# Size 23 stepper linear actuator

**Who and why**
- Builders of small stages, dispensers and inspection machines need a compact push-pull axis that bolts on like a standard motor.
- Non-captive type: the screw travels through the motor, while the machine's guide keeps it from turning and takes side loads.
- We build it on our own motor lines, 10,000 a year. Later versions with other strokes should need no new tooling.

**Performance**
- 500 N at 12.7 mm/s; 890 N at rest and at a crawl, both ways
- Free of backlash up to 110 N (11 kg along the screw)
- Full step of 0.01 mm or finer
- Stroke of at least 65 mm
- Holds 890 N with the power off
- Duty: 500 N at full speed for 15 s of each minute, in 25 °C air, on a machine plate of 2 K/W; housing below 85 °C

**Supply**
- Customer's 24 V two-phase chopper driver, up to 2.5 A a phase
- 13 W nominal winding loss

**Fit**
- NEMA 23 face: 56.4 mm square, four M5 screws on a 47.14 mm square with their heads on the motor side, register 38.1 ±0.05 mm in a recess 2 mm deep
- Body at most 50 mm long behind the mounting face
- Clear tunnel round the body 65 mm square, leads aside
- Ahead of the register: 25 mm across and 35 mm long, screw aside
- Mass at most 700 g

**Environment and service**
- Dry indoor machines, IP20
- The screw can be taken out, greased and refitted without opening the motor

**Cost**
- Factory cost of 55 US dollars or less

---

**What the screw asks of the motor**

I start at the screw, because it sets the torque, the step and the power-off hold. A ball screw would need little torque, but it runs backwards under load, so holding 890 N unpowered would take a brake, and it would use up much of the 55 dollars. A rolled Acme screw is cheap and locks itself.

The step limit of 0.01 mm with 200 steps a turn allows a lead of up to 2 mm. I take a 3/8-20 screw, 9.53 mm across, with a lead of 1.27 mm. At its mean diameter of 8.9 mm the slope is 1.27/(π × 8.9) = 0.045. Greased, with a friction of 0.12 on the 14.5° flanks, 500 N needs 0.5 × 4.45 × 0.17 = 0.38 N m. Another 0.04 for drag makes 0.42 N m, and 890 N needs 0.71 N m by the same sum. A 2 mm lead would need 0.82 N m at 890 N.

12.7 mm/s is 600 rpm. The motor therefore has to give 0.71 N m at a crawl and 0.42 N m at 600 rpm from 24 V.

A single-stack hybrid stepper does this on paper: I estimate 0.78 N m at a crawl and 0.45 N m at 600 rpm, both still to be tested. A second magnet with its pair of cups would add 18.5 mm to a 45.2 mm body and break the 50 mm limit.

The stator has eight poles of six teeth and the rotor 50 teeth. The poles stand 6.25 rotor teeth apart, which gives the 1.8° step. The stator teeth are pitched at 7.5° against the rotor's 7.2°, to keep the detent torque low. The air gap is 0.08 mm. Each coil has 45 turns of 0.425 mm wire, and four in series come to about 1.65 ohm. At 2 A in both phases the loss is 2 × 2² × 1.65 = 13 W.

**Getting the thrust through a hollow rotor**

The drive nut could sit ahead of the flange, but its 20 mm on top of the 29.4 mm that the front end already takes would pass the 35 mm limit. I press it into the middle of the shaft instead. It is phosphor bronze, with about 14 full turns and 240 mm² of flank, so 890 N gives 3.7 MPa. A forward pull seats it against a shoulder. A rearward push hangs on the press fit alone, which I estimate at 2,800 N when loosest and hot.

The shaft is brass, because steel would bridge the two cups and short-circuit the magnet between them.

Two 6902 ball bearings carry the rotor. Their static rating is about 2.2 kN, and in so light a series I want steady thrust below a quarter of that, 550 N. A running pull of 500 N fits. A running push does not quite, because the 160 N of spring preload comes on top in the rear bearing and makes 660 N. That stays open even for 15 s of each minute, as does 890 N at a crawl, which makes 1,050 N in the rear bearing under a push and at least 890 N in the front one under a pull. Before release the bearings' maker has to approve these loads, or angular contact bearings of the same size (7902) have to go in at both ends; a life test follows. The smaller 6802, at about half the rating, would allow only about 275 N.

A rearward push goes into a 2.2 mm ledge in the rear cap and through four M3 tie screws to the flange, about 260 N each with the preload. A forward pull goes through a flat washer into an M29 x 0.75 ring in the front cap. The ring is run home until its boss bears on the washer, so there is no end float. A 160 N wave washer keeps the bearings loaded if the boss eases.

**Taking out the backlash without eating the torque**

Two solid nuts pushed apart by a spring would need 110 N of preload all the time. Each would add 0.11 × 4.45 × 0.124 = 0.06 N m of friction, 0.12 in all, and at full speed I have 0.03 to spare.

So the outer nut is acetal with three threaded fingers, and a spring pushes a collar up a 15° cone to close them. 8.9 N of spring squeezes with 8.9/tan 15° = 33 N, and it takes 33/tan 14.5° = 128 N along the screw to spread them. The fingers' hinges use up a little of that.

Above roughly 200 N, by estimate, the fingers open and the bronze nut takes over. Its 0.12 mm of play is split 0.03 to the rear and 0.09 to the front, because the warm acetal grows forward by 0.0014 mm a kelvin, or 0.084 over 60 K. A thin hexagon nut locks the setting.

**Keeping 0.08 mm of air**

Each cap has a spigot, 1.3 mm high, that enters the honed stator bore and is turned true to the bearing seat. The worst errors add up to 0.019 + 0.013 + 0.015 + 0.005 + 0.007 = 0.06 mm, which leaves 0.02. The bearings' own runout, about 0.012 in the normal class, takes over half of that. Along the axis each spigot ends 0.45 mm from the rotor. Strip thickness scatters, so the stacks are counted to height and gauged.

At 10,000 a year the caps are die-cast in A380, with 3° of draft inside and 1° outside, and only the mating faces, the seats and the ring's thread are turned. Zinc would cast as well, but the caps hold roughly 35 cm³ of metal and it would add about 130 g, past the 700 g limit. Behind the flange the corners are cut back to 19 mm from the centre lines. With the 5 mm radius in the corner, the nearest metal is 4.39 mm from each mounting hole's centre, and an M5 head needs 4.25. A screw 0.1 mm off centre in its 5.2 mm hole leaves only 0.04 for casting tolerance and paint, so the radius has to come down to 4.5 mm, which gives 4.57.

The laminations are 0.5 mm electrical steel from progressive dies with half-sheared interlocks. Two glass-filled PBT insulators line the slots, and the coils are needle-wound in place. Each phase runs from pole to pole without a joint, round the outside of the front insulator. The shaft, the drive nut, the ring, the thin hexagon nut and the screw's stop are turned from bar. Bearings, magnet, washers, screws and the rolled lead screw are bought.

The tunnel leaves 4.3 mm beside the body, too little for a plug housing. Four loose 22 AWG leads therefore leave through a rubber grommet 1.2 mm high. Inside they are soldered to a ring-shaped board and bedded in epoxy, so that a pull does not reach the solder.

**Closing it up and getting the screw out again**

The wound stator goes into the rear cap, and the grommet slides into an open notch with it. The rotor follows unmagnetised, on a mandrel, because a live magnet would snap across so small a gap. Then come the front cap, tie screws, washers and ring, and only then is the magnet charged. A pocket in the shaft is filled with grease.

The screw goes in once the outer nut is on, with the collar drawn back. I let the collar go, unscrew the outer nut until the screw stops in the drive nut, turn it on again by 20° and jam it. For service the user draws the collar back and turns the screw out; the motor stays shut. A version with another stroke needs only another length of screw.

With nothing on its rear end the screw could run right out to the front, which on an upright axis drops the load. An aluminium disc, 22 mm across and 3 mm thick, is therefore held there by an M4 screw in the tapped end. It is too wide for the rear cap's 16.5 mm hole and meets the cap 0.8 mm past the end of the stroke. The motor can pull it home with (0.78 − 0.04)/(4.45 × 0.17) = 0.98 kN. A load of 890 N hanging from the front end comes on top and makes 1.87 kN. By estimate that puts 270 MPa in the disc and 170 in the cap's rim. Both alloys begin to yield at about that, but break only above 300, so the stop should hold the load but may be left bent, and a thread with less friction than 0.12 pulls harder still. The disc therefore has to become steel and the cap's 1.7 mm rim thicker; neither is in the model yet. The result is to be tested. The screw turns out to the rear with the disc on; to go out to the front, the disc comes off with a 3 mm key.

**How it stands against the brief**

- 500 N at 12.7 mm/s: to be tested. 0.45 against 0.42 N m is my thinnest torque margin, and a dry screw gives about half the thrust. The rear bearing is over my limit under a 500 N push, which is still open, and its life needs testing too.
- 890 N at rest and at a crawl: to be tested for torque. At a crawl both bearings are over my limit, which is still open.
- No backlash to 110 N: to be tested. Above about 200 N the bronze nut's play appears.
- Step: met, 0.00635 mm.
- Stroke: met, 77 mm, which leaves 12 mm for the customer's clamp on the end of the screw. The disc on the rear end keeps the screw from running out to the front; driving it home with 890 N hanging needs the stronger disc and rim, and is to be tested. To the rear it can still be turned out, so there the machine must stop the load before the customer's clamp meets the acetal nut.
- Power-off hold: met by calculation, since the thread locks above a friction of 0.044; vibration is to be tested.
- Duty: to be tested. Winding and thread friction average about 11 W with the current halved at rest, or 22 K on the plate, before iron loss.
- Supply: met at 24 V and 2 A, with 13 W cold; a warm winding takes more.
- NEMA 23 face: open. The 56.4 mm square, the 47.14 mm hole pattern and the register's 1.5 mm height against 2 fit, but the register has no ±0.05 tolerance in the model yet, and the corner radius has to change for the M5 heads.
- Body length: met, 45.2 mm, or 45.6 with the thickest stack.
- Tunnel: met, 29.4 mm from the axis at the grommet against 32.5.
- Front room: met, 19 mm across and 29.4 long.
- Mass: met by estimate, with about 295 g of laminations, 95 of caps, 72 of screw and 172 of other parts: 634 g against 700.
- IP20: met with the screw in place, which leaves a 3.5 mm gap round it at the rear; there are no seals.
- Service: met.
- Cost: not costed; parts and labour have to be added up against the 55 dollars before release. The rolled screw, cast caps, standard bearings and jointless winding serve it.

design.py (build123d, millimetres) builds the pieces and their assembly, and ends with product, the parts list, where each made piece names the folder of its shop programs. Its other words: bodies: what moves as one, the first standing still; joins: how the copies of a body hold; joints: a tree, each at 0 in the pose drawn; flexible: thin and springy; couples: gears, screws, belts and cables; springs: their two ends; cables: drawn only; order: each copy with the way it comes from, and how far; show: about six seconds of the product at work; stands: false if it is held, hung or bolted down; mounted: what a wall, door or bench holds; comes_out: pulls right out; part_of: the larger machine; in_place: wound, tied or threaded where it sits; carries: the load of its use; yearly: how many are made in a year; spec: the ratings, loads, sizes and flows of such a product; lead: screwed in along its way; drives: what moves each axis; tools: tool points with their payload; tolerances: datums, sizes and fits that matter, by piece. Part 1 of 2:

FILE: design.py
"""Size 23 non-captive hybrid stepper linear actuator with an anti-backlash nut.

Pieces are built about the motor's axis: z along the screw toward the nut, y up toward the leads.
"""
import math

from build123d import *


# Frame
FRAME = 56.4  # NEMA 23 flange
FLANGE_T = 5
CORNER_R = 3
MOUNT_PITCH = 47.14  # NEMA 23 hole pattern
MOUNT_D = 5.2
PILOT_D = 38.1  # NEMA 23 pilot
PILOT_H, PILOT_CHAMFER = 1.5, 0.5
PILOT_RELIEF, PILOT_RELIEF_W = 0.1, 0.4  # groove in the flange's face, round the pilot's root
PILOT_RUNOUT = 2.4  # the groove runs out at the turning tool's 3 degrees
FRONT_L = 11.2
REAR_L = 12
RELIEF = 19  # walls of the corner reliefs, from the centre lines
RELIEF_R = 5  # clears the head of an M5 cap screw
TIE_AT = (25, -15.5)  # repeats every 90 degrees
TIE_D, TIE_PITCH, TIE_L, TIE_CLEAR = 3, 0.5, 40, 3.4
TIE_LEAD = 4  # plain part of the rear cap's holes
POCKET_D, POCKET_DEEP, POCKET_R = 7.2, 2.9, 0.8
DRAFT_OUT, DRAFT_IN = 1, 3
STOCK = 0.4  # cast on the faces that are turned
EDGE_R = 0.5  # cast edges
ROOM_FLAT, ROOM_SLANT, ROOM_R, ROOM_FILLET = 26.4, 26.15, 2, 0.8  # eight-sided room for the winding heads
BAY_R, BAY_AT = 3.5, 24  # bays in the rear cap for the terminal pins
FRONT_FLOOR, REAR_FLOOR = 4.5, 2
SPIGOT_H = 1.3  # centres each cap on two whole sheets of the honed bore; its end is faced, 0.45 short of the rotor
SPIGOT_UNDERCUT = 0.25
REAR_HOLE_D = 16.5
REAR_LEDGE = 2.2  # wall behind the rear bearing
REAR_RECESS_D, REAR_RECESS = 23, 0.5  # clears the turning inner ring
LEAD_IN = 0.3

# Stator: 8 poles of 6 teeth
SHEET = 0.5
STATOR_SHEETS = 44
STACK = STATOR_SHEETS * SHEET  # +0.4 / -0.1, gauged under pressure; thin or thick strip takes a sheet more or less
POLES, POLE_TEETH, ROTOR_TEETH = 8, 6, 50
TOOTH_ANGLE = 360 / ROTOR_TEETH
STATOR_TOOTH_ANGLE = 360 / (POLES * POLE_TEETH)  # wider apart than the rotor's teeth, which keeps the detent torque low
ROTOR_D, AIR_GAP = 38, 0.08
BORE_D = ROTOR_D + 2 * AIR_GAP
SPIGOT_D = BORE_D - 0.02
NOTCH_D = 1.6  # round gap between two teeth
STATOR_NOTCH_R, ROTOR_NOTCH_R = 19.05, 18.8
POLE_W, SHOE_BACK, YOKE = 6.8, 20.4, 25.3
SLOT_MOUTH, SLOT_R = 2, 0.3
STATOR_TIE_D = 3.3
LOCK_D, LOCK_H, LOCK_PRESS = 2, 0.25, 0.02  # half-sheared interlocks
STATOR_LOCK_AT = (25, 15.5)
ROTOR_LOCK_R = 13.5

# Two shallow flutes along each side of the stack
FLUTE_AT, FLUTE_W, FLUTE_DEEP = 11, 3, 0.2

# Insulators, winding and junction board
LINER, LINER_PLAY, LINER_DRAFT = 0.95, 0.08, 0.5  # the play is 0.17 at the liners' tips; PBT doesn't swell
LINER_L = STACK / 2 - 0.1
LINER_MOUTH, LINER_LEAD, LINER_R = 3, 0.2, 1.2
COVER_T, COVER_R = 0.8, 0.5
WALL_OUT = YOKE - LINER_PLAY
WALL_IN = WALL_OUT - LINER
WALL_H, CHEEK_W, CHEEK_CUT = 5, 13.6, 2
WIRE_SLOT = 7  # lets the wire out behind a pole, to run round the outside of the wall
LINK_H = {"A": 1.2, "B": 2}  # floors of those slots, which keep the two phases apart
END_H, LEAD_SLOT = 3, 9  # floor of the rear slots, for the ends of phase A and for the leads
REST_W, REST_AT, REST_H = 2.5, 6.5, 7.8  # the board lies on eight rests
KEY_W, KEY_PLAY = 3, 0.3  # it goes on one way only
PIN_D, PIN_L, PIN_PRESS, PIN_R, PIN_FOOT = 0.8, 8.5, 0.04, 25.4, 0.8
PIN_ANGLES = {"black": 45, "red": 135, "yellow": 225, "orange": 315}  # behind the poles, clear of the winding needle
BOSS_W, BOSS_H = 2.2, 3.6
WIRE_D = 0.47  # 0.425 mm copper over its thickest enamel; six turns take 2.82 at most of the 2.84 between cheek and wall
COIL_LAYERS = (7, 7, 7, 8, 8, 8)  # 45 turns stacked square, row by row from the shoe; they leave 2.1 mm for the needle
COIL_BUILDS = [n * WIRE_D for n in COIL_LAYERS]
BOARD_T, BOARD_IN, BOARD_OUT, BOARD_EARS = 0.8, 20.3, 25, 26.75
FILM_T, FILM_IN, FILM_OUT, FILM_EARS = 0.25, 20.7, 24.7, 26.2
EAR_FOOT, EAR_TIP, EAR_R = 4.4, 1.4, 0.8
LEAD_PADS = {"orange": (3.5, 21.4), "black": (1.1, 21.7), "red": (-1.1, 21.7), "yellow": (-3.5, 21.4)}
LEAD_HOLE, PIN_HOLE = 0.95, 1

# Bearings 6902 and their preload
BEARING_BORE, BEARING_D, BEARING_W = 15, 28, 7
INNER_RING_D, OUTER_RING_D, SHIELD_SINK = 19.2, 23.8, 0.3
SEAT_D = BEARING_D + 0.01  # H7, the outer rings slide
JOURNAL_D = BEARING_BORE + 0.01  # about m6
SHIM_BORE, SHIM_D, SHIM_T = 20, 27.9, 1.5  # bridges from the ring's boss to the outer ring, and dishes 0.02 under the full pull
WAVE_D, WAVE_BORE, WAVE_T, WAVE_H, WAVES = 27.6, 23, 0.5, 1.4, 4  # 1.95 high when free, 290 N/mm: 160 N as fitted

# Preload ring
RING_D, RING_PITCH = 29, 0.75  # M29 x 0.75
RING_FACE, RING_T, RING_BORE = 0.7, 3, 15.8
# The ring is run home until its boss bears on the flat washer, so the rotor has no end float under any pull.
# The wave washer keeps the bearings loaded when a push or settling eases the boss.
RING_STOP_D, RING_STOP_LEAD = 22.6, 0.6  # the boss centres the wave washer
PIN_HOLE_D, PIN_HOLE_R, PIN_HOLE_DEEP = 2, 10.7, 1.8
RING_ANGLE = 59
RUNOUT_W = 1.2  # at the end of the fine threads

# Rotor
CUP_SHEETS = 17
CUP_L = CUP_SHEETS * SHEET  # +0.05 / -0.45, stacked to height like the stator, which keeps the rotor off the front spigot
MAGNET_D, MAGNET_BORE, MAGNET_T = 35.5, 18.2, 1.5
CUP_BORE, CUP_FLAT = 18, 8.5
CUP_PLAY = 0.08  # bond line; the pressed nut swells the shaft by 0.02
SHAFT_COLLAR_D = 19
DRIVE_NUT_D, DRIVE_NUT_L, DRIVE_NUT_PRESS = 12.5, 20, 0.04  # holds 2,800 N at its loosest and hot
SHAFT_MOUTH_D = 12.8
SHAFT_BORE = 10
GREASE_D, GREASE_L = 11.2, 5  # grease pocket ahead of the drive nut; the two nuts keep the grease between them

# Lead screw: 3/8-20 Acme
SCREW_D, SCREW_L, LEAD = 9.53, 152.4, 1.27
SCREW_ROOT, SCREW_GROOVE, FLANK = 8.1, 0.45, 14.5
SCREW_CHAMFER = 0.6
SCREW_FRONT = 65.4
STOP_D, STOP_T, STOP_BORE = 22, 3, 4.3  # on the screw's rear end, too wide for the rear cap's hole
STOP_SCREW_D, STOP_SCREW_PITCH, STOP_SCREW_L = 4, 0.7, 10
STOP_HOLE, STOP_THREAD = 10, 8  # depths in the screw's end
NUT_MINOR, NUT_MAJOR, NUT_MOUTH = 8.35, 9.7, 9.9
# Warm, the acetal nut grows forward by 0.0014 a kelvin. The drive nut's play leaves it 0.09 that way, enough for 60 K, and 0.03 the other way.
DRIVE_NUT_GROOVE, DRIVE_NUT_BIAS = 0.53, 0.03  # 0.12 of play along the screw
FINGER_MINOR, FINGER_MAJOR = 8.5, 10  # the fingers can close 0.2 before a crest touches
FINGER_GROOVE = 0.36

# Shaft nose, jam nut and anti-backlash nut
NOSE_D, NOSE_SHOULDER = 14.95, 3.9
NOSE_AF, NOSE_FLAT, SHAFT_ANGLE = 13, 1.2, 140  # two spanner flats hold the rotor while the outer nut is jammed
NOSE_THREAD, NOSE_PITCH, NOSE_END = 13, 0.75, 12  # M13 x 0.75
NOSE_RELIEF_D = 11.9
JAM_AF, JAM_CORNERS, JAM_T, JAM_ANGLE = 16, 17.6, 2.7, 52
NUT_Z, NUT_ANGLE = 7.4, 102
BASE_D, BASE_AF, BASE_L = 19, 16, 4.2
BARREL_D, BARREL_END = 15.8, 8.6
SOCKET_DEEP = 6.8
FINGER_D, TIP_D, TIP_L, NUT_L, TIP_R = 12.4, 14, 0.9, 22, 0.5
FINGERS, FINGER_SLOT, FINGER_ROOT, SLOT_ANGLE = 3, 2, 9.6, 60
WINDOW_W, WINDOW_L, SLOT_FLOOR = 4.5, 4, 3.9  # narrows each finger to a hinge of 9 N/mm
FINGER_RELIEF_D, THREAD_MOUTH = 10.6, 13.2  # only the fingers' free ends are threaded
# The greased cone is too steep to lock. It holds the fingers shut against 110 N along the screw even with no friction,
# and lets them open at about 200 N, so that more thrust goes to the drive nut.
RAMP, RAMP_D = 15, 13.4  # the lip at its end keeps the collar on
GUIDE_D = 13.9  # centres the spring
COLLAR_D, COLLAR_T = 17.2, 2.1
COLLAR_LAND, COLLAR_MOUTH = 0.5, 13.9
COLLAR_RECESS_D, COLLAR_RECESS = 14.3, 0.4  # takes the lip, so that the collar can follow wear for 0.8
SPRING_D, SPRING_WIRE, SPRING_COILS, SPRING_L = 16.4, 1.1, 4, 10
SPRING_FREE = 20  # 8.9 N as fitted

# Grommet, leads and label
GROMMET, GROMMET_T, GROMMET_R = 11.4, 1.2, 0.8
GROMMET_LAP = 0.8  # over the stator's edge
NECK_W, NECK_L, LIP_W, LIP_T = 8.4, 9.4, 10.4, 0.8
NECK_H = 2
EYE_W, EYE_L, EYE_R, EYE_FLARE = 5, 3.6, 1.2, 7
LEAD_D, CORE_D = 1.8, 0.76  # 22 AWG
LABEL_L, LABEL_W, LABEL_T, LABEL_R = 25.4, 12.7, 0.1, 1.6
LABEL_AT = (-23.3, -0.7)

# Stations along the axis, from the flange's face
STATOR_FRONT = -FRONT_L
STATOR_REAR = STATOR_FRONT - STACK
MIDDLE = STATOR_FRONT - STACK / 2
BODY_REAR = STATOR_REAR - REAR_L
WAVE_Z = RING_FACE - RING_T - WAVE_H
SHIM_Z = WAVE_Z - SHIM_T
FRONT_BEARING_Z = SHIM_Z - BEARING_W
REAR_BEARING_Z = BODY_REAR + REAR_LEDGE
CUP_REAR, CUP_FRONT = MIDDLE - MAGNET_T / 2 - CUP_L, MIDDLE + MAGNET_T / 2 + CUP_L
SHAFT_REAR = REAR_BEARING_Z - LEAD_IN
DRIVE_NUT_Z = MIDDLE - DRIVE_NUT_L / 2
SCREW_Z = SCREW_FRONT - SCREW_L
COLLAR_AT = BARREL_END + SPRING_L
EYE_Z = STATOR_REAR - REAR_L / 2
BOARD_Z = STATOR_REAR - REST_H
AXIS_H = FRAME / 2

BOTTOM = (Align.CENTER, Align.CENTER, Align.MIN)
TOP = (Align.CENTER, Align.CENTER, Align.MAX)


def tan(degrees):
    return math.tan(math.radians(degrees))


def turned(point, degrees):
    """A point of the plane, turned about the axis."""
    c, s = math.cos(math.radians(degrees)), math.sin(math.radians(degrees))
    return (point[0] * c - point[1] * s, point[0] * s + point[1] * c)


TIES = [turned(TIE_AT, 90 * k) for k in range(4)]
STATOR_LOCKS = [turned(STATOR_LOCK_AT, 90 * k) for k in range(4)]
ROTOR_LOCKS = [turned((ROTOR_LOCK_R, 0), 45 + 90 * k) for k in range(4)]
PINS = {lead: turned((PIN_R, 0), a) for lead, a in PIN_ANGLES.items()}
STATOR_NOTCHES = [turned((STATOR_NOTCH_R, 0), 360 / POLES * p + STATOR_TOOTH_ANGLE * (k - (POLE_TEETH - 2) / 2))
                  for p in range(POLES) for k in range(POLE_TEETH - 1)]
# A quarter of a tooth off the flat, so that a cup which is turned over stands half a tooth on.
ROTOR_NOTCHES = [turned((ROTOR_NOTCH_R, 0), TOOTH_ANGLE * (k + 0.25)) for k in range(ROTOR_TEETH)]


def section(*points):
    """A half section (radius, z) to revolve about the axis."""
    with BuildSketch(Plane.XZ) as half:
        with BuildLine():
            Polyline(*points, close=True)
        make_face()
    return half.sketch


def outline(points, z=0):
    """A polygon of (x, y) or (x, y, corner radius), at a height."""
    with BuildSketch(Plane.XY.offset(z)) as shape:
        with BuildLine():
            Polyline(*[p[:2] for p in points], close=True)
        make_face()
        for x, y, r in (p for p in points if len(p) == 3):
            fillet(shape.vertices().sort_by_distance((x, y, 0))[0], r)
    return shape.sketch


def body_corners():
    """The square with its four corner reliefs, shared by the stator and both caps."""
    quarter = [(FRAME / 2, RELIEF, CORNER_R), (RELIEF, RELIEF, RELIEF_R), (RELIEF, FRAME / 2, CORNER_R)]
    return [(*turned(p, 90 * k), p[2]) for k in range(4) for p in quarter]


def stator_corners():
    """The same outline, with the flutes."""
    flutes = [(FRAME / 2 - deep, y + step) for y in (-FLUTE_AT, FLUTE_AT) for deep, step in ((0, -FLUTE_W / 2), (FLUTE_DEEP, 0), (0, FLUTE_W / 2))]
    body = body_corners()
    return [p for k in range(4) for p in (*(turned(q, 90 * k) for q in flutes), *body[3 * k:3 * k + 3])]


def octagon(flat, slant, *radius):
    """Corners of an octagon, by the distances of its square and its slanting sides."""
    near = slant * math.sqrt(2) - flat
    return [(*turned(p, 90 * k), *radius) for k in range(4) for p in ((flat, near), (near, flat))]


def slot_corners(inset, mouth, reach=None):
    """The winding slot between the poles at 0 and 45 degrees, drawn in by inset; reach carries its mouth on into the bore."""
    half = 180 / POLES
    shoe, side, yoke = SHOE_BACK + inset, POLE_W / 2 + inset, YOKE - inset
    lip = (shoe, shoe * tan(half) - mouth / 2 / math.cos(math.radians(half)))
    one = [lip, (shoe, side), (yoke, side)]
    if reach:
        one.insert(0, turned((reach, -mouth / 2), half))
    other = [turned((x, -y), 2 * half) for x, y in reversed(one)]
    return [*one, (yoke, yoke * tan(half)), *other]


def acme_groove(tip_d, open_d, tip_w):
    """One turn of the thread's groove, which passes +x at z = 0."""
    wide = tip_w + abs(open_d - tip_d) * tan(FLANK)
    with BuildPart() as groove:
        with BuildLine() as path:
            Helix(LEAD, LEAD, tip_d / 2)
        sweep(section((tip_d / 2, -tip_w / 2), (open_d / 2, -wide / 2), (open_d / 2, wide / 2), (tip_d / 2, tip_w / 2)),
              path=path.line, is_frenet=True)
    return groove.part


def each_turn(start, end):
    return [(0, 0, k * LEAD) for k in range(math.floor(start / LEAD) - 1, math.ceil(end / LEAD) + 1)]


def hub_casting(seat, way, floor):
    """The bearing hub with stock on its spigot, drafted from the spigot's end down to the room's floor."""
    top, r = seat + way * SPIGOT_H, BORE_D / 2 + 0.25
    return section((0, top), (r, top), (r + abs(top - floor) * tan(DRAFT_IN), floor), (0, floor))


def spigot_cut(seat, way):
    """What the lathe takes off for the seat on the stator and the spigot, whose root lies a little below the seat."""
    r, c, under = SPIGOT_D / 2, LEAD_IN, SPIGOT_UNDERCUT
    points = [(FRAME, 0), (r + 2, 0), (r + 2, -under), (r, -under), (r, SPIGOT_H - c), (r - 2 * c, SPIGOT_H + c), (FRAME, SPIGOT_H + c)]
    return section(*[(x, seat + way * z) for x, z in points])


def front_cap_casting():
    with BuildPart() as cap:
        with BuildSketch(Plane.XY.offset(-FLANGE_T)):
            RectangleRounded(FRAME, FRAME, CORNER_R)
        extrude(amount=FLANGE_T + STOCK, taper=DRAFT_OUT)
        extrude(outline(body_corners(), -FLANGE_T), amount=FRONT_L - FLANGE_T + STOCK, dir=(0, 0, -1), taper=DRAFT_OUT)
        revolve(section((0, 0), (PILOT_D / 2 + STOCK + 0.1, 0), (PILOT_D / 2 + STOCK, PILOT_H), (0, PILOT_H)), Axis.Z)
        # Room for the winding heads, round the bearing hub
        with BuildPart(mode=Mode.SUBTRACT) as room:
            extrude(outline(octagon(ROOM_FLAT, ROOM_SLANT, ROOM_R), -FRONT_L - STOCK),
                    amount=FRONT_L + STOCK - FRONT_FLOOR, dir=(0, 0, 1), taper=DRAFT_IN)
            revolve(hub_casting(-FRONT_L, -1, -FRONT_FLOOR), Axis.Z, mode=Mode.SUBTRACT)
            fillet(room.edges().group_by(Axis.Z)[-1], ROOM_FILLET)
        revolve(hub_casting(-FRONT_L, -1, -FRONT_FLOOR), Axis.Z)
        # Cored bore, narrowest at the parting
        mouth, end = SEAT_D / 2 - 0.3, -FRONT_L - SPIGOT_H
        waist = mouth - (PILOT_H + FLANGE_T) * tan(DRAFT_IN)
        revolve(section((0, PILOT_H), (mouth, PILOT_H), (waist, -FLANGE_T), (mouth, end), (0, end)), Axis.Z, mode=Mode.SUBTRACT)
        # Open pockets for the heads of the tie screws
        with BuildPart(mode=Mode.PRIVATE) as pocket:
            with BuildSketch(Plane.XY.offset(-POCKET_DEEP)):
                with Locations((TIE_AT[0] + POCKET_D / 2, TIE_AT[1])):
                    SlotCenterToCenter(POCKET_D, POCKET_D)
            extrude(amount=POCKET_DEEP + 1, taper=-DRAFT_IN)
            fillet(pocket.edges().group_by(Axis.Z)[0], EDGE_R)
        with PolarLocations(0, 4):
            add(pocket.part, mode=Mode.SUBTRACT)
        mouths = [e for e in cap.edges().filter_by(GeomType.LINE)
                  if abs(e.tangent_at().Z) > 0.9 and e.center().Z > -POCKET_DEEP
                  and min(math.dist((e.center().X, e.center().Y), t) for t in TIES) < POCKET_D * 0.75
                  and max(abs(e.center().X), abs(e.center().Y)) > FRAME / 2 - 0.5]
        fillet(mouths, POCKET_R)
    return cap.part


def make_front_cap():
    end, c, edge = -FRONT_L - SPIGOT_H, LEAD_IN, PILOT_CHAMFER
    with BuildPart() as cap:
        add(front_cap_casting())
        # Flange face and pilot
        r = PILOT_D / 2
        revolve(section((FRAME, 0), (r + PILOT_RUNOUT, 0), (r + PILOT_RELIEF_W, -PILOT_RELIEF), (r, -PILOT_RELIEF), (r, PILOT_H - edge),
                        (r - edge - c, PILOT_H + c), (FRAME, PILOT_H + c)), Axis.Z, mode=Mode.SUBTRACT)
        # Seat on the stator, and spigot
        revolve(spigot_cut(-FRONT_L, -1), Axis.Z, mode=Mode.SUBTRACT)
        # Thread of the ring, and the bearing's seat
        revolve(section((0, PILOT_H), (RING_D / 2, PILOT_H), (RING_D / 2, WAVE_Z), (SEAT_D / 2, WAVE_Z), (SEAT_D / 2, end + c),
                        (SEAT_D / 2 + c, end), (0, end)), Axis.Z, mode=Mode.SUBTRACT)
        with GridLocations(MOUNT_PITCH, MOUNT_PITCH, 2, 2):
            Hole(MOUNT_D / 2)
        with Locations(TIES):
            Hole(TIE_CLEAR / 2)
    return cap.part


def rear_cap_skin():
    """z = 0 is the face that seats on the stator."""
    with BuildPart() as skin:
        extrude(outline(body_corners(), STOCK), amount=REAR_L + STOCK, dir=(0, 0, -1), taper=DRAFT_OUT)
        fillet(skin.edges().group_by(Axis.Z)[0], EDGE_R)
    return skin.part


def grommet_notch():
    with BuildPart() as notch:
        with BuildSketch(Plane.XY.offset(-NECK_L)):
            with Locations((0, FRAME / 2 - 1)):
                Rectangle(NECK_W - 2 * NECK_L * tan(DRAFT_IN), 5)
        extrude(amount=NECK_L + 1, taper=-DRAFT_IN)
    return notch.part


def rear_cap_casting():
    floor, ledge = REAR_FLOOR - REAR_L, REAR_BEARING_Z - STATOR_REAR
    with BuildPart() as cap:
        add(rear_cap_skin())
        with BuildPart(mode=Mode.SUBTRACT) as room:
            extrude(outline(octagon(ROOM_FLAT, ROOM_SLANT, ROOM_R), STOCK), amount=STOCK - floor, dir=(0, 0, -1), taper=DRAFT_IN)
            with Locations([(*turned((BAY_AT, 0), a), STOCK) for a in PIN_ANGLES.values()]):
                Cone(BAY_R - (STOCK - floor) * tan(DRAFT_IN), BAY_R, STOCK - floor, align=TOP)
            revolve(hub_casting(0, 1, floor), Axis.Z, mode=Mode.SUBTRACT)
            fillet(room.edges().group_by(Axis.Z)[0], ROOM_FILLET)
        revolve(hub_casting(0, 1, floor), Axis.Z)
        # Cored bearing seat, recess and hole for the screw
        mouth = SEAT_D / 2 - 0.25
        revolve(section((0, SPIGOT_H), (mouth, SPIGOT_H), (mouth - (SPIGOT_H - ledge) * tan(DRAFT_IN), ledge + STOCK),
                        (REAR_RECESS_D / 2 + 0.1, ledge + STOCK), (REAR_RECESS_D / 2, ledge - REAR_RECESS),
                        (REAR_HOLE_D / 2 + 0.2, ledge - REAR_RECESS), (REAR_HOLE_D / 2, -REAR_L), (0, -REAR_L)), Axis.Z, mode=Mode.SUBTRACT)
        add(grommet_notch(), mode=Mode.SUBTRACT)
    return cap.part


def make_rear_cap():
    c, ledge = LEAD_IN, REAR_BEARING_Z - STATOR_REAR
    with BuildPart() as cap:
        add(rear_cap_casting())
        revolve(spigot_cut(0, 1), Axis.Z, mode=Mode.SUBTRACT)
        revolve(section((0, SPIGOT_H), (SEAT_D / 2 + c, SPIGOT_H), (SEAT_D / 2, SPIGOT_H - c), (SEAT_D / 2, ledge), (0, ledge)),
                Axis.Z, mode=Mode.SUBTRACT)
        with Locations(TIES):
            CounterBoreHole(TIE_D / 2, TIE_CLEAR / 2, TIE_LEAD)
    return cap.part


def lamination(shape, locks, last):
    """A sheet with half-sheared interlocks; the last of a stack is pierced there, to take the pegs below it."""
    with BuildPart() as sheet:
        extrude(shape, amount=SHEET, dir=(0, 0, 1))
        with Locations(locks):
            Cylinder(LOCK_D / 2, SHEET if last else LOCK_H, align=BOTTOM, mode=Mode.SUBTRACT)
        if not last:
            with Locations([(*p, SHEET) for p in locks]):
                Cylinder((LOCK_D + LOCK_PRESS) / 2, LOCK_H, align=BOTTOM)
    return sheet.part


def stator_slot():
    corners = slot_corners(0, SLOT_MOUTH, BORE_D / 2 - 1)
    return [corners[0], *[(*p, SLOT_R) for p in corners[1:-1]], corners[-1]]


def stator_shape():
    with BuildSketch() as shape:
        add(outline(stator_corners()))
        Circle(BORE_D / 2, mode=Mode.SUBTRACT)
        slot = outline(stator_slot())
        with PolarLocations(0, POLES):
            add(slot, mode=Mode.SUBTRACT)
        with Locations(STATOR_NOTCHES):
            Circle(NOTCH_D / 2, mode=Mode.SUBTRACT)
        with Locations(TIES):
            Circle(STATOR_TIE_D / 2, mode=Mode.SUBTRACT)
    return shape.sketch


def make_stator_lamination():
    return lamination(stator_shape(), STATOR_LOCKS, last=False)


def make_stator_end_lamination():
    return lamination(stator_shape(), STATOR_LOCKS, last=True)


def rotor_shape():
    with BuildSketch() as shape:
        Circle(ROTOR_D / 2)
        with Locations(ROTOR_NOTCHES):
            Circle(NOTCH_D / 2, mode=Mode.SUBTRACT)
        with BuildSketch(mode=Mode.SUBTRACT):
            Circle(CUP_BORE / 2)
            with Locations((CUP_FLAT, 0)):
                Rectangle(CUP_BORE, CUP_BORE, align=(Align.MIN, Align.CENTER), mode=Mode.SUBTRACT)
    return shape.sketch


def make_rotor_lamination():
    return lamination(rotor_shape(), ROTOR_LOCKS, last=False)


def make_rotor_end_lamination():
    return lamination(rotor_shape(), ROTOR_LOCKS, last=True)


def insulator():
    """z = 0 lies on the stator's face; the liners reach half way through its slots."""
    cheek = SHOE_BACK + LINER_PLAY
    with BuildPart() as pole:
        with BuildSketch():
            with Locations((cheek + LINER / 2, 0)):
                Rectangle(LINER, CHEEK_W)
        extrude(amount=WALL_H, taper=LINER_DRAFT)
        chamfer(pole.edges().group_by(Axis.Z)[-1].filter_by(Axis.X), CHEEK_CUT)
        with BuildPart() as cover:
            with Locations(((cheek + WALL_OUT) / 2, 0)):
                Box(WALL_OUT - cheek - LINER, POLE_W + 2 * (LINER_PLAY + LINER), COVER_T, align=BOTTOM)
            fillet(cover.edges().group_by(Axis.Z)[-1].filter_by(Axis.X), COVER_R)
    with BuildPart() as liner:
        back = slot_corners(LINER_PLAY, LINER_MOUTH)
        radii = [SLOT_R + 0.1] * 2
        skin = [back[0], *[(*p, r) for p, r in zip(back[1:-1], [*radii, LINER_R, *radii])], back[-1]]
        extrude(outline([*skin, *slot_corners(LINER_PLAY + LINER, LINER_MOUTH)[::-1]]), amount=LINER_L, dir=(0, 0, -1), taper=LINER_DRAFT)
        # Lead-in on the sides that meet the iron
        iron = Wire.make_polygon([(*p, -LINER_L) for p in back], close=False)
        chamfer([e for e in liner.edges().group_by(Axis.Z)[0] if iron.distance_to(e.center()) < LINER / 3], LINER_LEAD)
    with BuildPart() as part:
        extrude(outline(octagon(WALL_OUT, WALL_OUT, LINER_R)), amount=WALL_H, dir=(0, 0, 1), taper=LINER_DRAFT)
        extrude(outline(octagon(WALL_IN, WALL_IN)), amount=WALL_H, dir=(0, 0, 1), taper=-LINER_DRAFT, mode=Mode.SUBTRACT)
        with PolarLocations(0, POLES):
            add(pole.part)
            add(liner.part)
    return part.part


def wall_slot(floor, wide=WIRE_SLOT):
    """An open slot in the wall behind the pole on +x."""
    with BuildPart() as slot:
        with BuildSketch(Plane.XY.offset(floor)):
            with Locations((WALL_OUT, 0)):
                Rectangle(4 * LINER, wide)
        extrude(amount=WALL_H, taper=-DRAFT_IN)
    return slot.part


def make_front_insulator():
    """The links between the coils lie taut round the outside of its wall, from the floor of one slot to the next."""
    with BuildPart() as part:
        add(insulator())
        for phase, first in (("A", 0), ("B", 360 / POLES)):
            with PolarLocations(0, 4, first):
                add(wall_slot(LINK_H[phase]), mode=Mode.SUBTRACT)
    return part.part


def wall_tab(wide, high):
    """A length of the wall behind the pole on +x, carried on upward."""
    with BuildPart() as tab:
        with BuildSketch():
            with Locations((WALL_OUT - LINER / 2, 0)):
                Rectangle(LINER, wide)
        extrude(amount=high, taper=LINER_DRAFT)
    return tab.part


def make_rear_insulator():
    """Its rests, key and bosses stand in the wall behind the poles, so that both ends of every slot are open to the needle."""
    root, end = WALL_OUT - LINER / 2, PIN_R + BOSS_W / 2
    with BuildPart() as boss:
        with BuildSketch():
            with Locations(((root + end) / 2, 0)):
                Rectangle(end - root, BOSS_W)
        extrude(amount=BOSS_H, taper=LINER_DRAFT)
        fillet(boss.edges().filter_by(lambda e: e.length > BOSS_H).group_by(Axis.X)[-1], EAR_R)
    with BuildPart() as part:
        add(insulator())
        with PolarLocations(0, 2, 180, 180):
            add(wall_slot(END_H), mode=Mode.SUBTRACT)
        add(wall_slot(END_H, LEAD_SLOT), rotation=(0, 0, 90), mode=Mode.SUBTRACT)
        # Rests and key for the board
        with PolarLocations(0, 4):
            with Locations((0, -REST_AT), (0, REST_AT)):
                add(wall_tab(REST_W, REST_H))
        add(wall_tab(KEY_W, REST_H + BOARD_T))
        # Bosses for the terminal pins
        with Locations([Rot(0, 0, a) for a in PIN_ANGLES.values()]):
            add(wall_slot(BOSS_H), mode=Mode.SUBTRACT)
            add(boss.part)
        with Locations([(*p, PIN_FOOT) for p in PINS.values()]):
            Cylinder((PIN_D - PIN_PRESS) / 2, BOSS_H, align=BOTTOM, mode=Mode.SUBTRACT)
    return part.part


def make_terminal_pin():
    with BuildPart() as pin:
        Cylinder(PIN_D / 2, PIN_L, align=BOTTOM)
        chamfer(pin.edges().filter_by(GeomType.CIRCLE), PIN_D / 4)
    return pin.part


def make_coil():
    """Wound round the pole on +x; the ridges are the turns of the top layer."""
    wide, long = POLE_W + 2 * (LINER_PLAY + LINER), STACK + 2 * COVER_T
    first = (SHOE_BACK + YOKE - len(COIL_LAYERS) * WIRE_D) / 2
    with BuildPart() as coil:
        for k, build in enumerate(COIL_BUILDS):
            with BuildPart() as row:
                with BuildSketch(Plane.YZ.offset(first + k * WIRE_D)):
                    RectangleRounded(wide + 2 * build, long + 2 * build, COVER_R + build)
                extrude(amount=WIRE_D)
                fillet(row.edges().filter_by(Axis.X, reverse=True), WIRE_D * 0.4)
        with BuildSketch(Plane.YZ):
            RectangleRounded(wide, long, COVER_R)
        extrude(amount=YOKE, mode=Mode.SUBTRACT)
    return coil.part


def eared(flat, reach):
    """Corners of an octagon with an ear at each terminal pin."""
    half = 180 / POLES
    corner = (flat, flat * tan(half), ROOM_R)
    ear = [(flat, -EAR_FOOT / 2), (reach, -EAR_TIP / 2), (reach, EAR_TIP / 2), (flat, EAR_FOOT / 2)]
    quarter = [corner, *[(*turned(p, 2 * half), EAR_R) for p in ear], (*turned(corner, 2 * half), ROOM_R)]
    return [(*turned(p, 90 * k), p[2]) for k in range(4) for p in quarter]


def board_shape():
    with BuildSketch() as shape:
        add(outline(eared(BOARD_OUT, BOARD_EARS)))
        Circle(BOARD_IN, mode=Mode.SUBTRACT)
        # Notch for the insulator's key
        with Locations((-WALL_OUT, 0)):
            RectangleRounded(2 * (LINER + KEY_PLAY), KEY_W + 2 * KEY_PLAY, EAR_R, mode=Mode.SUBTRACT)
    return shape.sketch


def make_junction_board():
    with BuildPart() as board:
        extrude(board_shape(), amount=BOARD_T, dir=(0, 0, 1))
        for spots, d in ((PINS.values(), PIN_HOLE), (LEAD_PADS.values(), LEAD_HOLE)):
            with Locations(*spots):
                Hole(d / 2)
    return board.part


def make_insulating_sheet():
    """It lies on the rear cap's floor, behind the board's solder joints."""
    with BuildPart() as sheet:
        with BuildSketch():
            add(outline(eared(FILM_OUT, FILM_EARS)))
            Circle(FILM_IN, mode=Mode.SUBTRACT)
        extrude(amount=FILM_T)
    return sheet.part


def grommet_eye():
    """It grips the four leads at the top and flares inward."""
    with BuildPart() as eye:
        with BuildSketch(Plane.XY.offset(GROMMET_T)):
            with Locations((STATOR_REAR - EYE_Z, 0)):
                RectangleRounded(EYE_L, EYE_W, EYE_R)
        extrude(amount=GROMMET_T + NECK_H + LIP_T, dir=(0, 0, -1), taper=-EYE_FLARE)
    return eye.part


def make_grommet():
    """z = 0 lies on the cap's top; x runs from the stator's face to the rear."""
    narrow = NECK_L * tan(DRAFT_IN)
    with BuildPart() as grommet:
        with BuildSketch():
            with Locations((GROMMET / 2 - GROMMET_LAP, 0)):
                RectangleRounded(GROMMET, GROMMET, GROMMET_R)
        extrude(amount=GROMMET_T)
        fillet(grommet.edges().group_by(Axis.Z)[-1], 0.3)
        neck = [(0, -NECK_W / 2), (NECK_L, narrow - NECK_W / 2), (NECK_L, NECK_W / 2 - narrow), (0, NECK_W / 2)]
        extrude(outline(neck), amount=NECK_H, dir=(0, 0, -1))
        with BuildSketch(Plane.XY.offset(-NECK_H)):
            with Locations((NECK_L / 2, 0)):
                RectangleRounded(NECK_L, LIP_W, GROMMET_R)
        extrude(amount=-LIP_T)
        add(grommet_eye(), mode=Mode.SUBTRACT)
    return grommet.part


def make_hollow_shaft():
    """z = 0 lies in the flange's face."""
    c, journal, body, floor = LEAD_IN, JOURNAL_D / 2, (CUP_BORE - CUP_PLAY) / 2, DRIVE_NUT_Z + DRIVE_NUT_L
    with BuildPart() as shaft:
        revolve(section(
            (SHAFT_MOUTH_D / 2, SHAFT_REAR), (journal - c, SHAFT_REAR), (journal, SHAFT_REAR + c),
            (journal, REAR_BEARING_Z + BEARING_W), (SHAFT_COLLAR_D / 2, REAR_BEARING_Z + BEARING_W), (SHAFT_COLLAR_D / 2, CUP_REAR),
            (body, CUP_REAR), (body, FRONT_BEARING_Z - c), (body - c, FRONT_BEARING_Z), (journal, FRONT_BEARING_Z),
            (journal, SHIM_Z), (NOSE_D / 2, SHIM_Z + c), (NOSE_D / 2, NOSE_SHOULDER - c), (NOSE_D / 2 - c, NOSE_SHOULDER),
            (NOSE_RELIEF_D / 2, NOSE_SHOULDER), (NOSE_RELIEF_D / 2, NOSE_SHOULDER + RUNOUT_W), (NOSE_THREAD / 2, NOSE_SHOULDER + RUNOUT_W),
            (NOSE_THREAD / 2, NOSE_END - 2 * c), (NOSE_THREAD / 2 - 2 * c, NOSE_END), (SHAFT_BORE / 2, NOSE_END),
            (SHAFT_BORE / 2, floor + GREASE_L), (GREASE_D / 2, floor + GREASE_L), (GREASE_D / 2, floor), (DRIVE_NUT_D / 2, floor),
            (DRIVE_NUT_D / 2, DRIVE_NUT_Z), (SHAFT_MOUTH_D / 2, DRIVE_NUT_Z - 2 * c)), Axis.Z)
        # The flat drives both cups; they are bonded while turned the same way against it
        with Locations((CUP_FLAT - CUP_PLAY / 2, 0, CUP_REAR)):
            Box(CUP_BORE, CUP_BORE, FRONT_BEARING_Z - CUP_REAR, align=(Align.MIN, Align.CENTER, Align.MIN), mode=Mode.SUBTRACT)
        # Spanner flats on the nose
        with Locations((0, 0, NOSE_FLAT)):
            with PolarLocations(NOSE_AF / 2, 2):
                Box(NOSE_D, NOSE_D, NOSE_SHOULDER - NOSE_FLAT, align=(Align.MIN, Align.CENTER, Align.MIN), mode=Mode.SUBTRACT)
    return shaft.part


def make_drive_nut():
    groove = acme_groove(NUT_MAJOR, NUT_MINOR - 0.2, DRIVE_NUT_GROOVE)
    with BuildPart() as nut:
        Cylinder((DRIVE_NUT_D + DRIVE_NUT_PRESS) / 2, DRIVE_NUT_L, align=BOTTOM)
        chamfer(nut.edges().filter_by(GeomType.CIRCLE), LEAD_IN)
        Cylinder(NUT_MINOR / 2, DRIVE_NUT_L, align=BOTTOM, rotation=(0, 0, 90), mode=Mode.SUBTRACT)
        chamfer(nut.edges().filter_by(GeomType.CIRCLE).group_by(SortBy.RADIUS)[0], (NUT_MOUTH - NUT_MINOR) / 2)
        with Locations(each_turn(0, DRIVE_NUT_L)):
            add(groove, mode=Mode.SUBTRACT)
    return nut.part


def make_lead_screw():
    """Rolled stock, bought cut to length."""
    groove = acme_groove(SCREW_ROOT, SCREW_D + 0.2, SCREW_GROOVE)
    with BuildPart() as screw:
        Cylinder(SCREW_D / 2, SCREW_L, align=BOTTOM, rotation=(0, 0, 90))
        chamfer(screw.edges().filter_by(GeomType.CIRCLE), SCREW_CHAMFER)
        # Tapped hole for the stop's screw
        r = STOP_SCREW_D / 2
        revolve(section((0, 0), (r, 0), (r, STOP_HOLE), (0, STOP_HOLE + r * tan(31))), Axis.Z, mode=Mode.SUBTRACT)
        with Locations(each_turn(0, SCREW_L)):
            add(groove, mode=Mode.SUBTRACT)
    return screw.part


def make_end_stop():
    """It meets the rear cap before the screw can run out to the front."""
    with BuildPart() as stop:
        add(flat_ring(STOP_D, STOP_BORE, STOP_T))
        chamfer(stop.edges().filter_by(GeomType.CIRCLE).group_by(SortBy.RADIUS)[-1], LEAD_IN)
    return stop.part


def make_stop_screw():
    """ISO 4762 cap screw; z = 0 lies under its head."""
    head_r, high, key, deep = 3.5, 4, 3, 2
    with BuildPart() as screw:
        Cylinder(STOP_SCREW_D / 2, STOP_SCREW_L, align=TOP)
        chamfer(screw.edges().group_by(Axis.Z)[0], 0.35)
        Cylinder(head_r, high, align=BOTTOM)
        with BuildSketch(Plane.XY.offset(high)):
            RegularPolygon(key / 2, 6, major_radius=False)
        extrude(amount=-deep, mode=Mode.SUBTRACT)
    return screw.part


def make_preload_ring():
    """z = 0 is its front face."""
    c, stop = LEAD_IN, -RING_T - WAVE_H
    with BuildPart() as ring:
        revolve(section((RING_BORE / 2, 0), (RING_D / 2 - 2 * c, 0), (RING_D / 2, -2 * c), (RING_D / 2, c - RING_T), (RING_D / 2 - c, -RING_T),
                        (RING_STOP_D / 2, -RING_T), (RING_STOP_D / 2, stop + RING_STOP_LEAD), (RING_STOP_D / 2 - RING_STOP_LEAD, stop),
                        (RING_BORE / 2, stop)), Axis.Z)
        # Holes for the pin spanner
        point = PIN_HOLE_D / 2 * tan(31)
        with PolarLocations(PIN_HOLE_R, 2):
            add(revolve(section((0, 0), (PIN_HOLE_D / 2, 0), (PIN_HOLE_D / 2, -PIN_HOLE_DEEP), (0, -PIN_HOLE_DEEP - point)), Axis.Z,
                        mode=Mode.PRIVATE), mode=Mode.SUBTRACT)
    return ring.part


def make_jam_nut():
    with BuildPart() as nut:
        with BuildSketch():
            RegularPolygon(JAM_AF / 2, 6, major_radius=False)
        extrude(amount=JAM_T)
        c, r = LEAD_IN, JAM_CORNERS / 2
        revolve(section((NOSE_THREAD / 2, 0), (r - 2 * c, 0), (r, c), (r, JAM_T - c), (r - 2 * c, JAM_T), (NOSE_THREAD / 2, JAM_T)),
                Axis.Z, mode=Mode.INTERSECT)
    return nut.part


def ramp_d(z):
    """The diameter of the fingers' cone at a station of the nut."""
    return RAMP_D - 2 * (NUT_L - TIP_L - z) * tan(RAMP)


def backlash_nut_skin():
    """Base with two spanner flats, barrel, the spring's guide, and a neck that ends in a cone and a lip."""
    lip, guide = NUT_L - TIP_L, FINGER_ROOT - LEAD_IN
    foot = lip - (RAMP_D - FINGER_D) / 2 / tan(RAMP)
    with BuildPart() as nut:
        revolve(section((0, 0), (BASE_D / 2, 0), (BASE_D / 2, BASE_L), (BARREL_D / 2, BASE_L), (BARREL_D / 2, BARREL_END),
                        (GUIDE_D / 2, BARREL_END), (GUIDE_D / 2, guide), (FINGER_D / 2, guide + (GUIDE_D - FINGER_D) / 2),
                        (FINGER_D / 2, foot), (RAMP_D / 2, lip), (TIP_D / 2, lip), (TIP_D / 2, NUT_L), (0, NUT_L)), Axis.Z)
        fillet(nut.edges().group_by(Axis.Z)[-1], TIP_R)
        Box(BASE_AF, 2 * BASE_D, NUT_L, align=BOTTOM, mode=Mode.INTERSECT)
    return nut.part


def backlash_nut_body(socket_d, bore_d, draft=0):
    """With the socket for the shaft's nose and the bore."""
    with BuildPart() as nut:
        add(backlash_nut_skin())
        revolve(section((0, 0), (socket_d / 2, 0), (socket_d / 2 - SOCKET_DEEP * tan(draft), SOCKET_DEEP), (0, SOCKET_DEEP)), Axis.Z, mode=Mode.SUBTRACT)
        revolve(section((0, SOCKET_DEEP), (bore_d / 2 - (NUT_L - SOCKET_DEEP) * tan(draft), SOCKET_DEEP), (bore_d / 2, NUT_L), (0, NUT_L)),
                Axis.Z, mode=Mode.SUBTRACT)
    return nut.part


def make_anti_backlash_nut():
    groove = acme_groove(FINGER_MAJOR, FINGER_MINOR - 0.2, FINGER_GROOVE)
    relief, mouth = FINGER_RELIEF_D / 2, THREAD_MOUTH
    with BuildPart() as slot:
        with BuildSketch(Plane.YZ.offset(SLOT_FLOOR)):
            with Locations((0, FINGER_ROOT + WINDOW_L / 2)):
                RectangleRounded(WINDOW_W, WINDOW_L, FINGER_SLOT / 2)
            with Locations((0, NUT_L)):
                Rectangle(FINGER_SLOT, 2 * (NUT_L - FINGER_ROOT) - WINDOW_L)
        extrude(amount=TIP_D / 2)
    with BuildPart() as nut:
        add(backlash_nut_body(NOSE_THREAD, FINGER_MINOR))
        # The solid part and the hinges clear the screw
        revolve(section((0, SOCKET_DEEP), (relief, SOCKET_DEEP), (relief, mouth), (0, mouth + relief)), Axis.Z, mode=Mode.SUBTRACT)
        with Locations(each_turn(mouth, NUT_L)):
            add(groove, mode=Mode.SUBTRACT)
        with PolarLocations(0, FINGERS, SLOT_ANGLE):
            add(slot.part, mode=Mode.SUBTRACT)
    return nut.part


def make_collar():
    """Its lead-in folds the fingers together as it is pushed on, before the screw is in."""
    floor = COLLAR_T - COLLAR_RECESS
    waist = floor - COLLAR_LAND
    with BuildPart() as collar:
        revolve(section((COLLAR_MOUTH / 2, 0), (COLLAR_D / 2, 0), (COLLAR_D / 2 - COLLAR_T * tan(DRAFT_OUT), COLLAR_T),
                        (COLLAR_RECESS_D / 2 + COLLAR_RECESS * tan(DRAFT_IN), COLLAR_T), (COLLAR_RECESS_D / 2, floor),
                        (ramp_d(COLLAR_AT + floor) / 2, floor), (ramp_d(COLLAR_AT + waist) / 2, waist)), Axis.Z)
        fillet(collar.edges().group_by(Axis.Z)[-1].sort_by(SortBy.RADIUS)[-1], LEAD_IN)
    return collar.part


def make_spring():
    """The room that the coils take as fitted"""
    with BuildPart() as spring:
        with BuildSketch():
            Circle(SPRING_D / 2)
            Circle(SPRING_D / 2 - SPRING_WIRE, mode=Mode.SUBTRACT)
        extrude(amount=SPRING_L)
    return spring.part


def make_label():
    with BuildPart() as label:
        with BuildSketch():
            RectangleRounded(LABEL_L, LABEL_W, LABEL_R)
        extrude(amount=LABEL_T)
    return label.part


def flat_ring(outside, inside, thick):
    with BuildPart() as ring:
        with BuildSketch():
            Circle(outside / 2)
            Circle(inside / 2, mode=Mode.SUBTRACT)
        extrude(amount=thick)
    return ring.part


def make_ring_magnet():
    return flat_ring(MAGNET_D, MAGNET_BORE, MAGNET_T)


def make_flat_washer():
    return flat_ring(SHIM_D, SHIM_BORE, SHIM_T)


def make_bearing_inner_ring():
    return flat_ring(INNER_RING_D, BEARING_BORE, BEARING_W)


def make_bearing_outer_ring():
    with BuildPart() as ring:
        add(flat_ring(BEARING_D, OUTER_RING_D, BEARING_W))
        with Locations((0, 0, SHIELD_SINK)):
            add(flat_ring(OUTER_RING_D, INNER_RING_D + 0.1, BEARING_W - 2 * SHIELD_SINK))
    return ring.part


def make_wave_washer():
    def crest_line(d):
        wave = (WAVE_H - WAVE_T) / 2
        return Edge.make_spline([(*turned((d / 2, 0), a), wave + wave * math.cos(math.radians(WAVES * a))) for a in range(0, 360, 10)], periodic=True)

    with BuildPart() as washer:
        extrude(Face.make_surface_from_curves(crest_line(WAVE_BORE), crest_line(WAVE_D)), amount=WAVE_T, dir=(0, 0, 1))
    return washer.part


def make_tie_screw():
    """ISO 7045 pan head with a cross recess."""
    head_r, rim, high = 2.8, 1.1, 2.4
    with BuildPart() as screw:
        with BuildSketch(Plane.XZ):
            with BuildLine():
                Polyline((1.6, high), (0, high), (0, -TIE_L), (TIE_D / 2 - 0.35, -TIE_L), (TIE_D / 2, 0.35 - TIE_L), (TIE_D / 2, 0), (head_r, 0), (head_r, rim))
                TangentArc((head_r, rim), (1.6, high), tangent=(0, 1))
            make_face()
        revolve(axis=Axis.Z)
        for plane in (Plane.XZ, Plane.YZ):
            with BuildSketch(plane):
                Polygon((-1.5, high), (-0.5, high - 1.6), (0.5, high - 1.6), (1.5, high), align=None)
            extrude(amount=0.35, both=True, mode=Mode.SUBTRACT)
    return screw.part


MOTOR = Plane(origin=(0, 0, AXIS_H), x_dir=(0, 1, 0), z_dir=(1, 0, 0)).location


def at(z, angle=0, over=False):
    """A place on the axis; over turns the piece end for end about its x."""
    return MOTOR * Pos(0, 0, z) * Rot(0, 0, angle) * Rot(180 * over, 0, 0)


def in_phase(z):
    """The angle at which a thread that starts at z runs on from the anti-backlash nut's."""
    return NUT_ANGLE + 360 * (z - NUT_Z) / LEAD

if __name__ == "__main__":
    stator_sheet, rotor_sheet, rotor_end = make_stator_lamination(), make_rotor_lamination(), make_rotor_end_lamination()
    inner_ring, outer_ring, coil, tie_screw = make_bearing_inner_ring(), make_bearing_outer_ring(), make_coil(), make_tie_screw()
    pin = make_terminal_pin()
    on_top = Plane(origin=(STATOR_REAR, 0, FRAME), x_dir=(-1, 0, 0), z_dir=(0, 0, 1)).location
    on_side = Plane(origin=(LABEL_AT[0], -FRAME / 2, AXIS_H + LABEL_AT[1]), x_dir=(1, 0, 0), z_dir=(0, -1, 0)).location
    assembly = Compound(children=[
        at(STATOR_REAR) * make_rear_cap(),  # Rear cap-1
        at(0) * make_front_cap(),  # Front cap-1
        *[at(STATOR_REAR + k * SHEET) * stator_sheet for k in range(STATOR_SHEETS - 1)],  # Stator lamination
        at(STATOR_FRONT - SHEET) * make_stator_end_lamination(),  # Stator end lamination-1
        at(STATOR_FRONT) * make_front_insulator(),  # Front insulator-1
        at(STATOR_REAR, 180, over=True) * make_rear_insulator(),  # Rear insulator-1
        *[at(STATOR_REAR - PIN_FOOT - PIN_L) * Pos(*p) * pin for p in PINS.values()],  # Terminal pin
        *[at(MIDDLE, 360 / POLES * k) * coil for k in range(POLES)],  # Coil
        at(BOARD_Z - BOARD_T) * make_junction_board(),  # Junction board-1
        at(BODY_REAR + REAR_FLOOR) * make_insulating_sheet(),  # Insulating sheet-1
        on_top * make_grommet(),  # Grommet-1
        *[at(-POCKET_DEEP) * Pos(*p) * tie_screw for p in TIES],  # Tie screw
        *[at(z) * outer_ring for z in (REAR_BEARING_Z, FRONT_BEARING_Z)],  # Bearing outer ring
        at(SHIM_Z) * make_flat_washer(),  # Flat washer-1
        at(WAVE_Z) * make_wave_washer(),  # Wave washer-1
        at(RING_FACE, RING_ANGLE) * make_preload_ring(),  # Preload ring-1
        on_side * make_label(),  # Label-1
        at(0, SHAFT_ANGLE) * make_hollow_shaft(),  # Hollow shaft-1
        at(DRIVE_NUT_Z, in_phase(DRIVE_NUT_Z - DRIVE_NUT_BIAS)) * make_drive_nut(),  # Drive nut-1
        *[at(CUP_REAR + k * SHEET, SHAFT_ANGLE) * rotor_sheet for k in range(CUP_SHEETS - 1)],  # Rotor lamination
        *[at(CUP_FRONT - k * SHEET, SHAFT_ANGLE, over=True) * rotor_sheet for k in range(CUP_SHEETS - 1)],  # Rotor lamination
        at(CUP_REAR + CUP_L - SHEET, SHAFT_ANGLE) * rotor_end,  # Rotor end lamination-1
        at(CUP_FRONT - CUP_L + SHEET, SHAFT_ANGLE, over=True) * rotor_end,  # Rotor end lamination-2
        at(MIDDLE - MAGNET_T / 2) * make_ring_magnet(),  # Ring magnet-1
        *[at(z) * inner_ring for z in (REAR_BEARING_Z, FRONT_BEARING_Z)],  # Bearing inner ring
        at(NUT_Z - JAM_T, JAM_ANGLE) * make_jam_nut(),  # Jam nut-1
        at(NUT_Z, NUT_ANGLE) * make_anti_backlash_nut(),  # Anti-backlash nut-1
        at(NUT_Z + BARREL_END) * make_spring(),  # Spring-1
        at(NUT_Z + COLLAR_AT) * make_collar(),  # Collar-1
        at(SCREW_Z, in_phase(SCREW_Z) + 180) * make_lead_screw(),  # Lead screw-1
        at(SCREW_Z - STOP_T) * make_end_stop(),  # End stop-1
        at(SCREW_Z - STOP_T, over=True) * make_stop_screw(),  # Stop screw-1
    ])


def copies(name, first, last):
    return [f"{name}-{k}" for k in range(first, last + 1)]


def pairs(stack, how):
    return [[a, b, how] for a, b in zip(stack, stack[1:])]


def thread(male, d, pitch, start, end, spot=(0, 0)):
    return {"male": male, "d": d, "pitch": pitch, "from": [*spot, start], "to": [*spot, end]}


def stacked(stack, way):
    return [{"put": stack[:1]}] + [{"put": [sheet], "from": way, "travel": 5} for sheet in stack[1:]]


def inside(spot, z, way):
    """A cable's point, from the motor's own coordinates."""
    return ["frame", [z, spot[0], AXIS_H + spot[1]], [way[2], way[0], way[1]]]


# Each lead above the grommet: (x, y, z)
LEAD_PATHS = {
    "yellow": [(-39, -1, 69), (-41.5, -1.3, 81), (-46, -1.6, 93), (-50.5, -1.6, 106), (-55, -1.4, 119), (-64, -1, 130.5), (-76, 0, 137), (-85.5, 0, 143.5), (-93.5, 0, 150.5)],
    "orange": [(-38.7, 0.9, 69), (-41.5, 0.7, 81), (-47.3, 0, 93), (-53, 0, 106), (-58, -0.5, 118.5), (-65, -1.5, 128.5), (-73.5, -2.5, 137), (-80.5, -2.5, 144.5), (-88.5, -2, 150.5)],
    "black": [(-40.3, 1.8, 69), (-42.5, 2.4, 81), (-46.5, 2, 93), (-51, 1, 106), (-55.3, 1, 119.5), (-62, 1, 129), (-68.5, 1, 137), (-74.5, 1, 142.5), (-81, 1, 147.5)],
    "red": [(-40.7, -0.5, 69), (-43.3, 0.6, 81), (-48.2, 2.6, 93), (-53, 3, 106), (-57.3, 3, 119.5), (-63, 3, 130), (-67.5, 3, 137.5), (-73.5, 3, 143.5), (-80.5, 3, 148.5)],
}


def lead(colour):
    """It lies along the board from its pad, runs on through the grommet, and stands up into the air."""
    pad, path = LEAD_PADS[colour], LEAD_PATHS[colour]
    side, fore = math.copysign(1, pad[0]), 1 if colour in ("yellow", "orange") else -1
    # The inner pair runs straight on; the outer pair climbs over it in bends of four diameters
    across, way = (1.4, Vector(-0.33 * side, 1, 0.66).normalized()) if fore > 0 else (LEAD_D / 2, Vector(0, 1, 0))
    eye = (side * across, FRAME / 2 + GROMMET_T)
    start = (pad[0] + way.X * LEAD_D / 2, pad[1] + way.Y * LEAD_D / 2)
    end = inside(start, BOARD_Z + LEAD_D / 2, tuple(way))
    points = [end, inside(eye, EYE_Z + fore * LEAD_D / 2, (0, 1, 0))]
    before = [points[-1][1], *path[:-1]]
    after = [*path[1:], path[-1]]
    points += [["frame", list(p), [v - u for u, v in zip(a, b)]] for p, a, b in zip(path, before, after)]
    # Only its stripped and tinned end is formed square, like a resistor's leg, to pass through the board
    return [{"d": CORE_D, "finish": "tin", "through": [inside(pad, BOARD_Z, (0, 0, 1)), end]},
            {"d": LEAD_D, "finish": f"{colour} plastic", "through": points}]


def round_the_wall(first, last, z):
    """The wire's points from the coil on one pole, out through its slot and round the wall's outside, up to the side behind another pole."""
    way, pitch = math.copysign(1, last - first), 360 / POLES
    outside, corner = WALL_OUT + WIRE_D / 2, (WALL_OUT - LINER_R) * tan(pitch / 2) - WIRE_D / 4

    def point(pole, x, y, heading):
        return inside(turned((x, way * y), pole), z, (*turned((heading[0], way * heading[1]), pole), 0))

    points = [point(first, WALL_IN - WIRE_D / 2, WIRE_D / 2, (1, 1)), point(first, outside, WIRE_SLOT / 2, (0, 1))]
    for k in range(round(abs(last - first) / pitch)):
        pole = first + way * k * pitch
        points += [point(pole, outside, corner, (0, 1)), point(pole + way * pitch, outside, -corner, (0, 1))]
    return points, point


def link(phase, first, last):
    """The wire of a phase runs on from one coil to the next, round the outside of the front insulator."""
    points, point = round_the_wall(first, last, STATOR_FRONT + LINK_H[phase] + WIRE_D / 2)
    points += [point(last, WALL_OUT + WIRE_D / 2, -WIRE_SLOT / 2, (0, 1)), point(last, WALL_IN - WIRE_D / 2, -WIRE_D / 2, (-1, 1))]
    return {"d": WIRE_D, "finish": "copper", "through": points}


def coil_end(colour, pole):
    """The end of a phase, from its coil to the terminal pin that the winder wraps it on."""
    angle, wrap = PIN_ANGLES[colour], STATOR_REAR - BOSS_H - WIRE_D
    if pole == angle:
        out = (*turned((1, 0), angle), 0)
        points = [inside(turned((x, (PIN_D + WIRE_D) / 2), angle), wrap, out) for x in (WALL_IN - WIRE_D / 2, PIN_R)]
    else:
        points, _ = round_the_wall(pole, angle, STATOR_REAR - END_H - WIRE_D / 2)
        points.append(inside(turned((PIN_R, -(PIN_D + WIRE_D) / 2), angle), wrap, (*turned((0, 1), angle), 0)))
    return {"d": WIRE_D, "finish": "copper", "through": points}


def cap_fits(seat, way, bearing):
    """A cap's bearing seat runs true to its face on the stator and to its spigot, whose end stays clear of the rotor."""
    spigot = [0, SPIGOT_D / 2, seat + way * SHEET]
    return {"datums": [[0, -(ROOM_FLAT + FRAME / 2) / 2, seat], spigot],
            "features": [{"at": spigot, "size": "js6"}, {"at": [0, SEAT_D / 2, bearing + BEARING_W / 2], "size": "JS7", "position": 0.025},
                         {"at": [0, (SEAT_D + SPIGOT_D) / 4, seat + way * SPIGOT_H], "place": 0.05}]}


FORE, AFT = [1, 0, 0], [-1, 0, 0]
ON_AXIS = [0, 0, AXIS_H]
STATOR = [*copies("Stator lamination", 1, STATOR_SHEETS - 1), "Stator end lamination-1"]
REAR_CUP = [*copies("Rotor lamination", 1, CUP_SHEETS - 1), "Rotor end lamination-1"]
FRONT_CUP = [*copies("Rotor lamination", CUP_SHEETS, 2 * CUP_SHEETS - 2), "Rotor end lamination-2"]
COILS = copies("Coil", 1, POLES)
TERMINALS = copies("Terminal pin", 1, len(PINS))
STROKE = [-36, 41]  # until either end of the screw is flush with the nut or the rear cap
THRUST = 890
ELECTRICAL_STEEL = "electrical steel M400-50A"

product = {
    "name": "Size 23 stepper motor linear actuator, non-captive, with anti-backlash nut",
    "yearly": 10000,
    "pieces": {
        "Front cap": {"folder": "front_cap", "material": "aluminium A380", "finish": "black paint",
                      "threads": [thread(False, RING_D, RING_PITCH, PILOT_H, WAVE_Z + RUNOUT_W)]},
        "Rear cap": {"folder": "rear_cap", "material": "aluminium A380", "finish": "black paint",
                     "threads": [thread(False, TIE_D, TIE_PITCH, -TIE_LEAD, -REAR_L, p) for p in TIES]},
        # Laminations are honed, ground and painted as a stack, not sheet by sheet
        "Stator lamination": {"folder": "stator_lamination", "material": ELECTRICAL_STEEL, "finish": "black paint"},
        "Stator end lamination": {"folder": "stator_end_lamination", "material": ELECTRICAL_STEEL, "finish": "black paint"},
        "Rotor lamination": {"folder": "rotor_lamination", "material": ELECTRICAL_STEEL, "finish": "steel"},
        "Rotor end lamination": {"folder": "rotor_end_lamination", "material": ELECTRICAL_STEEL, "finish": "steel"},
        "Front insulator": {"folder": "front_insulator", "material": "PBT-GF30", "finish": "white plastic"},
        "Rear insulator": {"folder": "rear_insulator", "material": "PBT-GF30", "finish": "white plastic"},
        "Junction board": {"folder": "junction_board", "material": "FR4", "finish": "green plastic"},
        "Insulating sheet": {"folder": "insulating_sheet", "material": "PET", "finish": "white plastic"},
        "Grommet": {"folder": "grommet", "material": "rubber EPDM", "finish": "black rubber"},
        "Hollow shaft": {"folder": "hollow_shaft", "material": "brass C360", "finish": "brass",
                         "threads": [thread(True, NOSE_THREAD, NOSE_PITCH, NOSE_END, NOSE_SHOULDER + RUNOUT_W)]},
        "Drive nut": {"folder": "drive_nut", "material": "phosphor bronze", "finish": "bronze"},
        "Preload ring": {"folder": "preload_ring", "material": "aluminium 6061-T6", "finish": "aluminium",
                         "threads": [thread(True, RING_D, RING_PITCH, 0, -RING_T)]},
        "Jam nut": {"folder": "jam_nut", "material": "aluminium 6061-T6", "finish": "aluminium",
                    "threads": [thread(False, NOSE_THREAD, NOSE_PITCH, 0, JAM_T)]},
        "Anti-backlash nut": {"folder": "anti_backlash_nut", "material": "acetal (POM)", "finish": "black plastic",
                              "threads": [thread(False, NOSE_THREAD, NOSE_PITCH, 0, SOCKET_DEEP - RUNOUT_W)]},
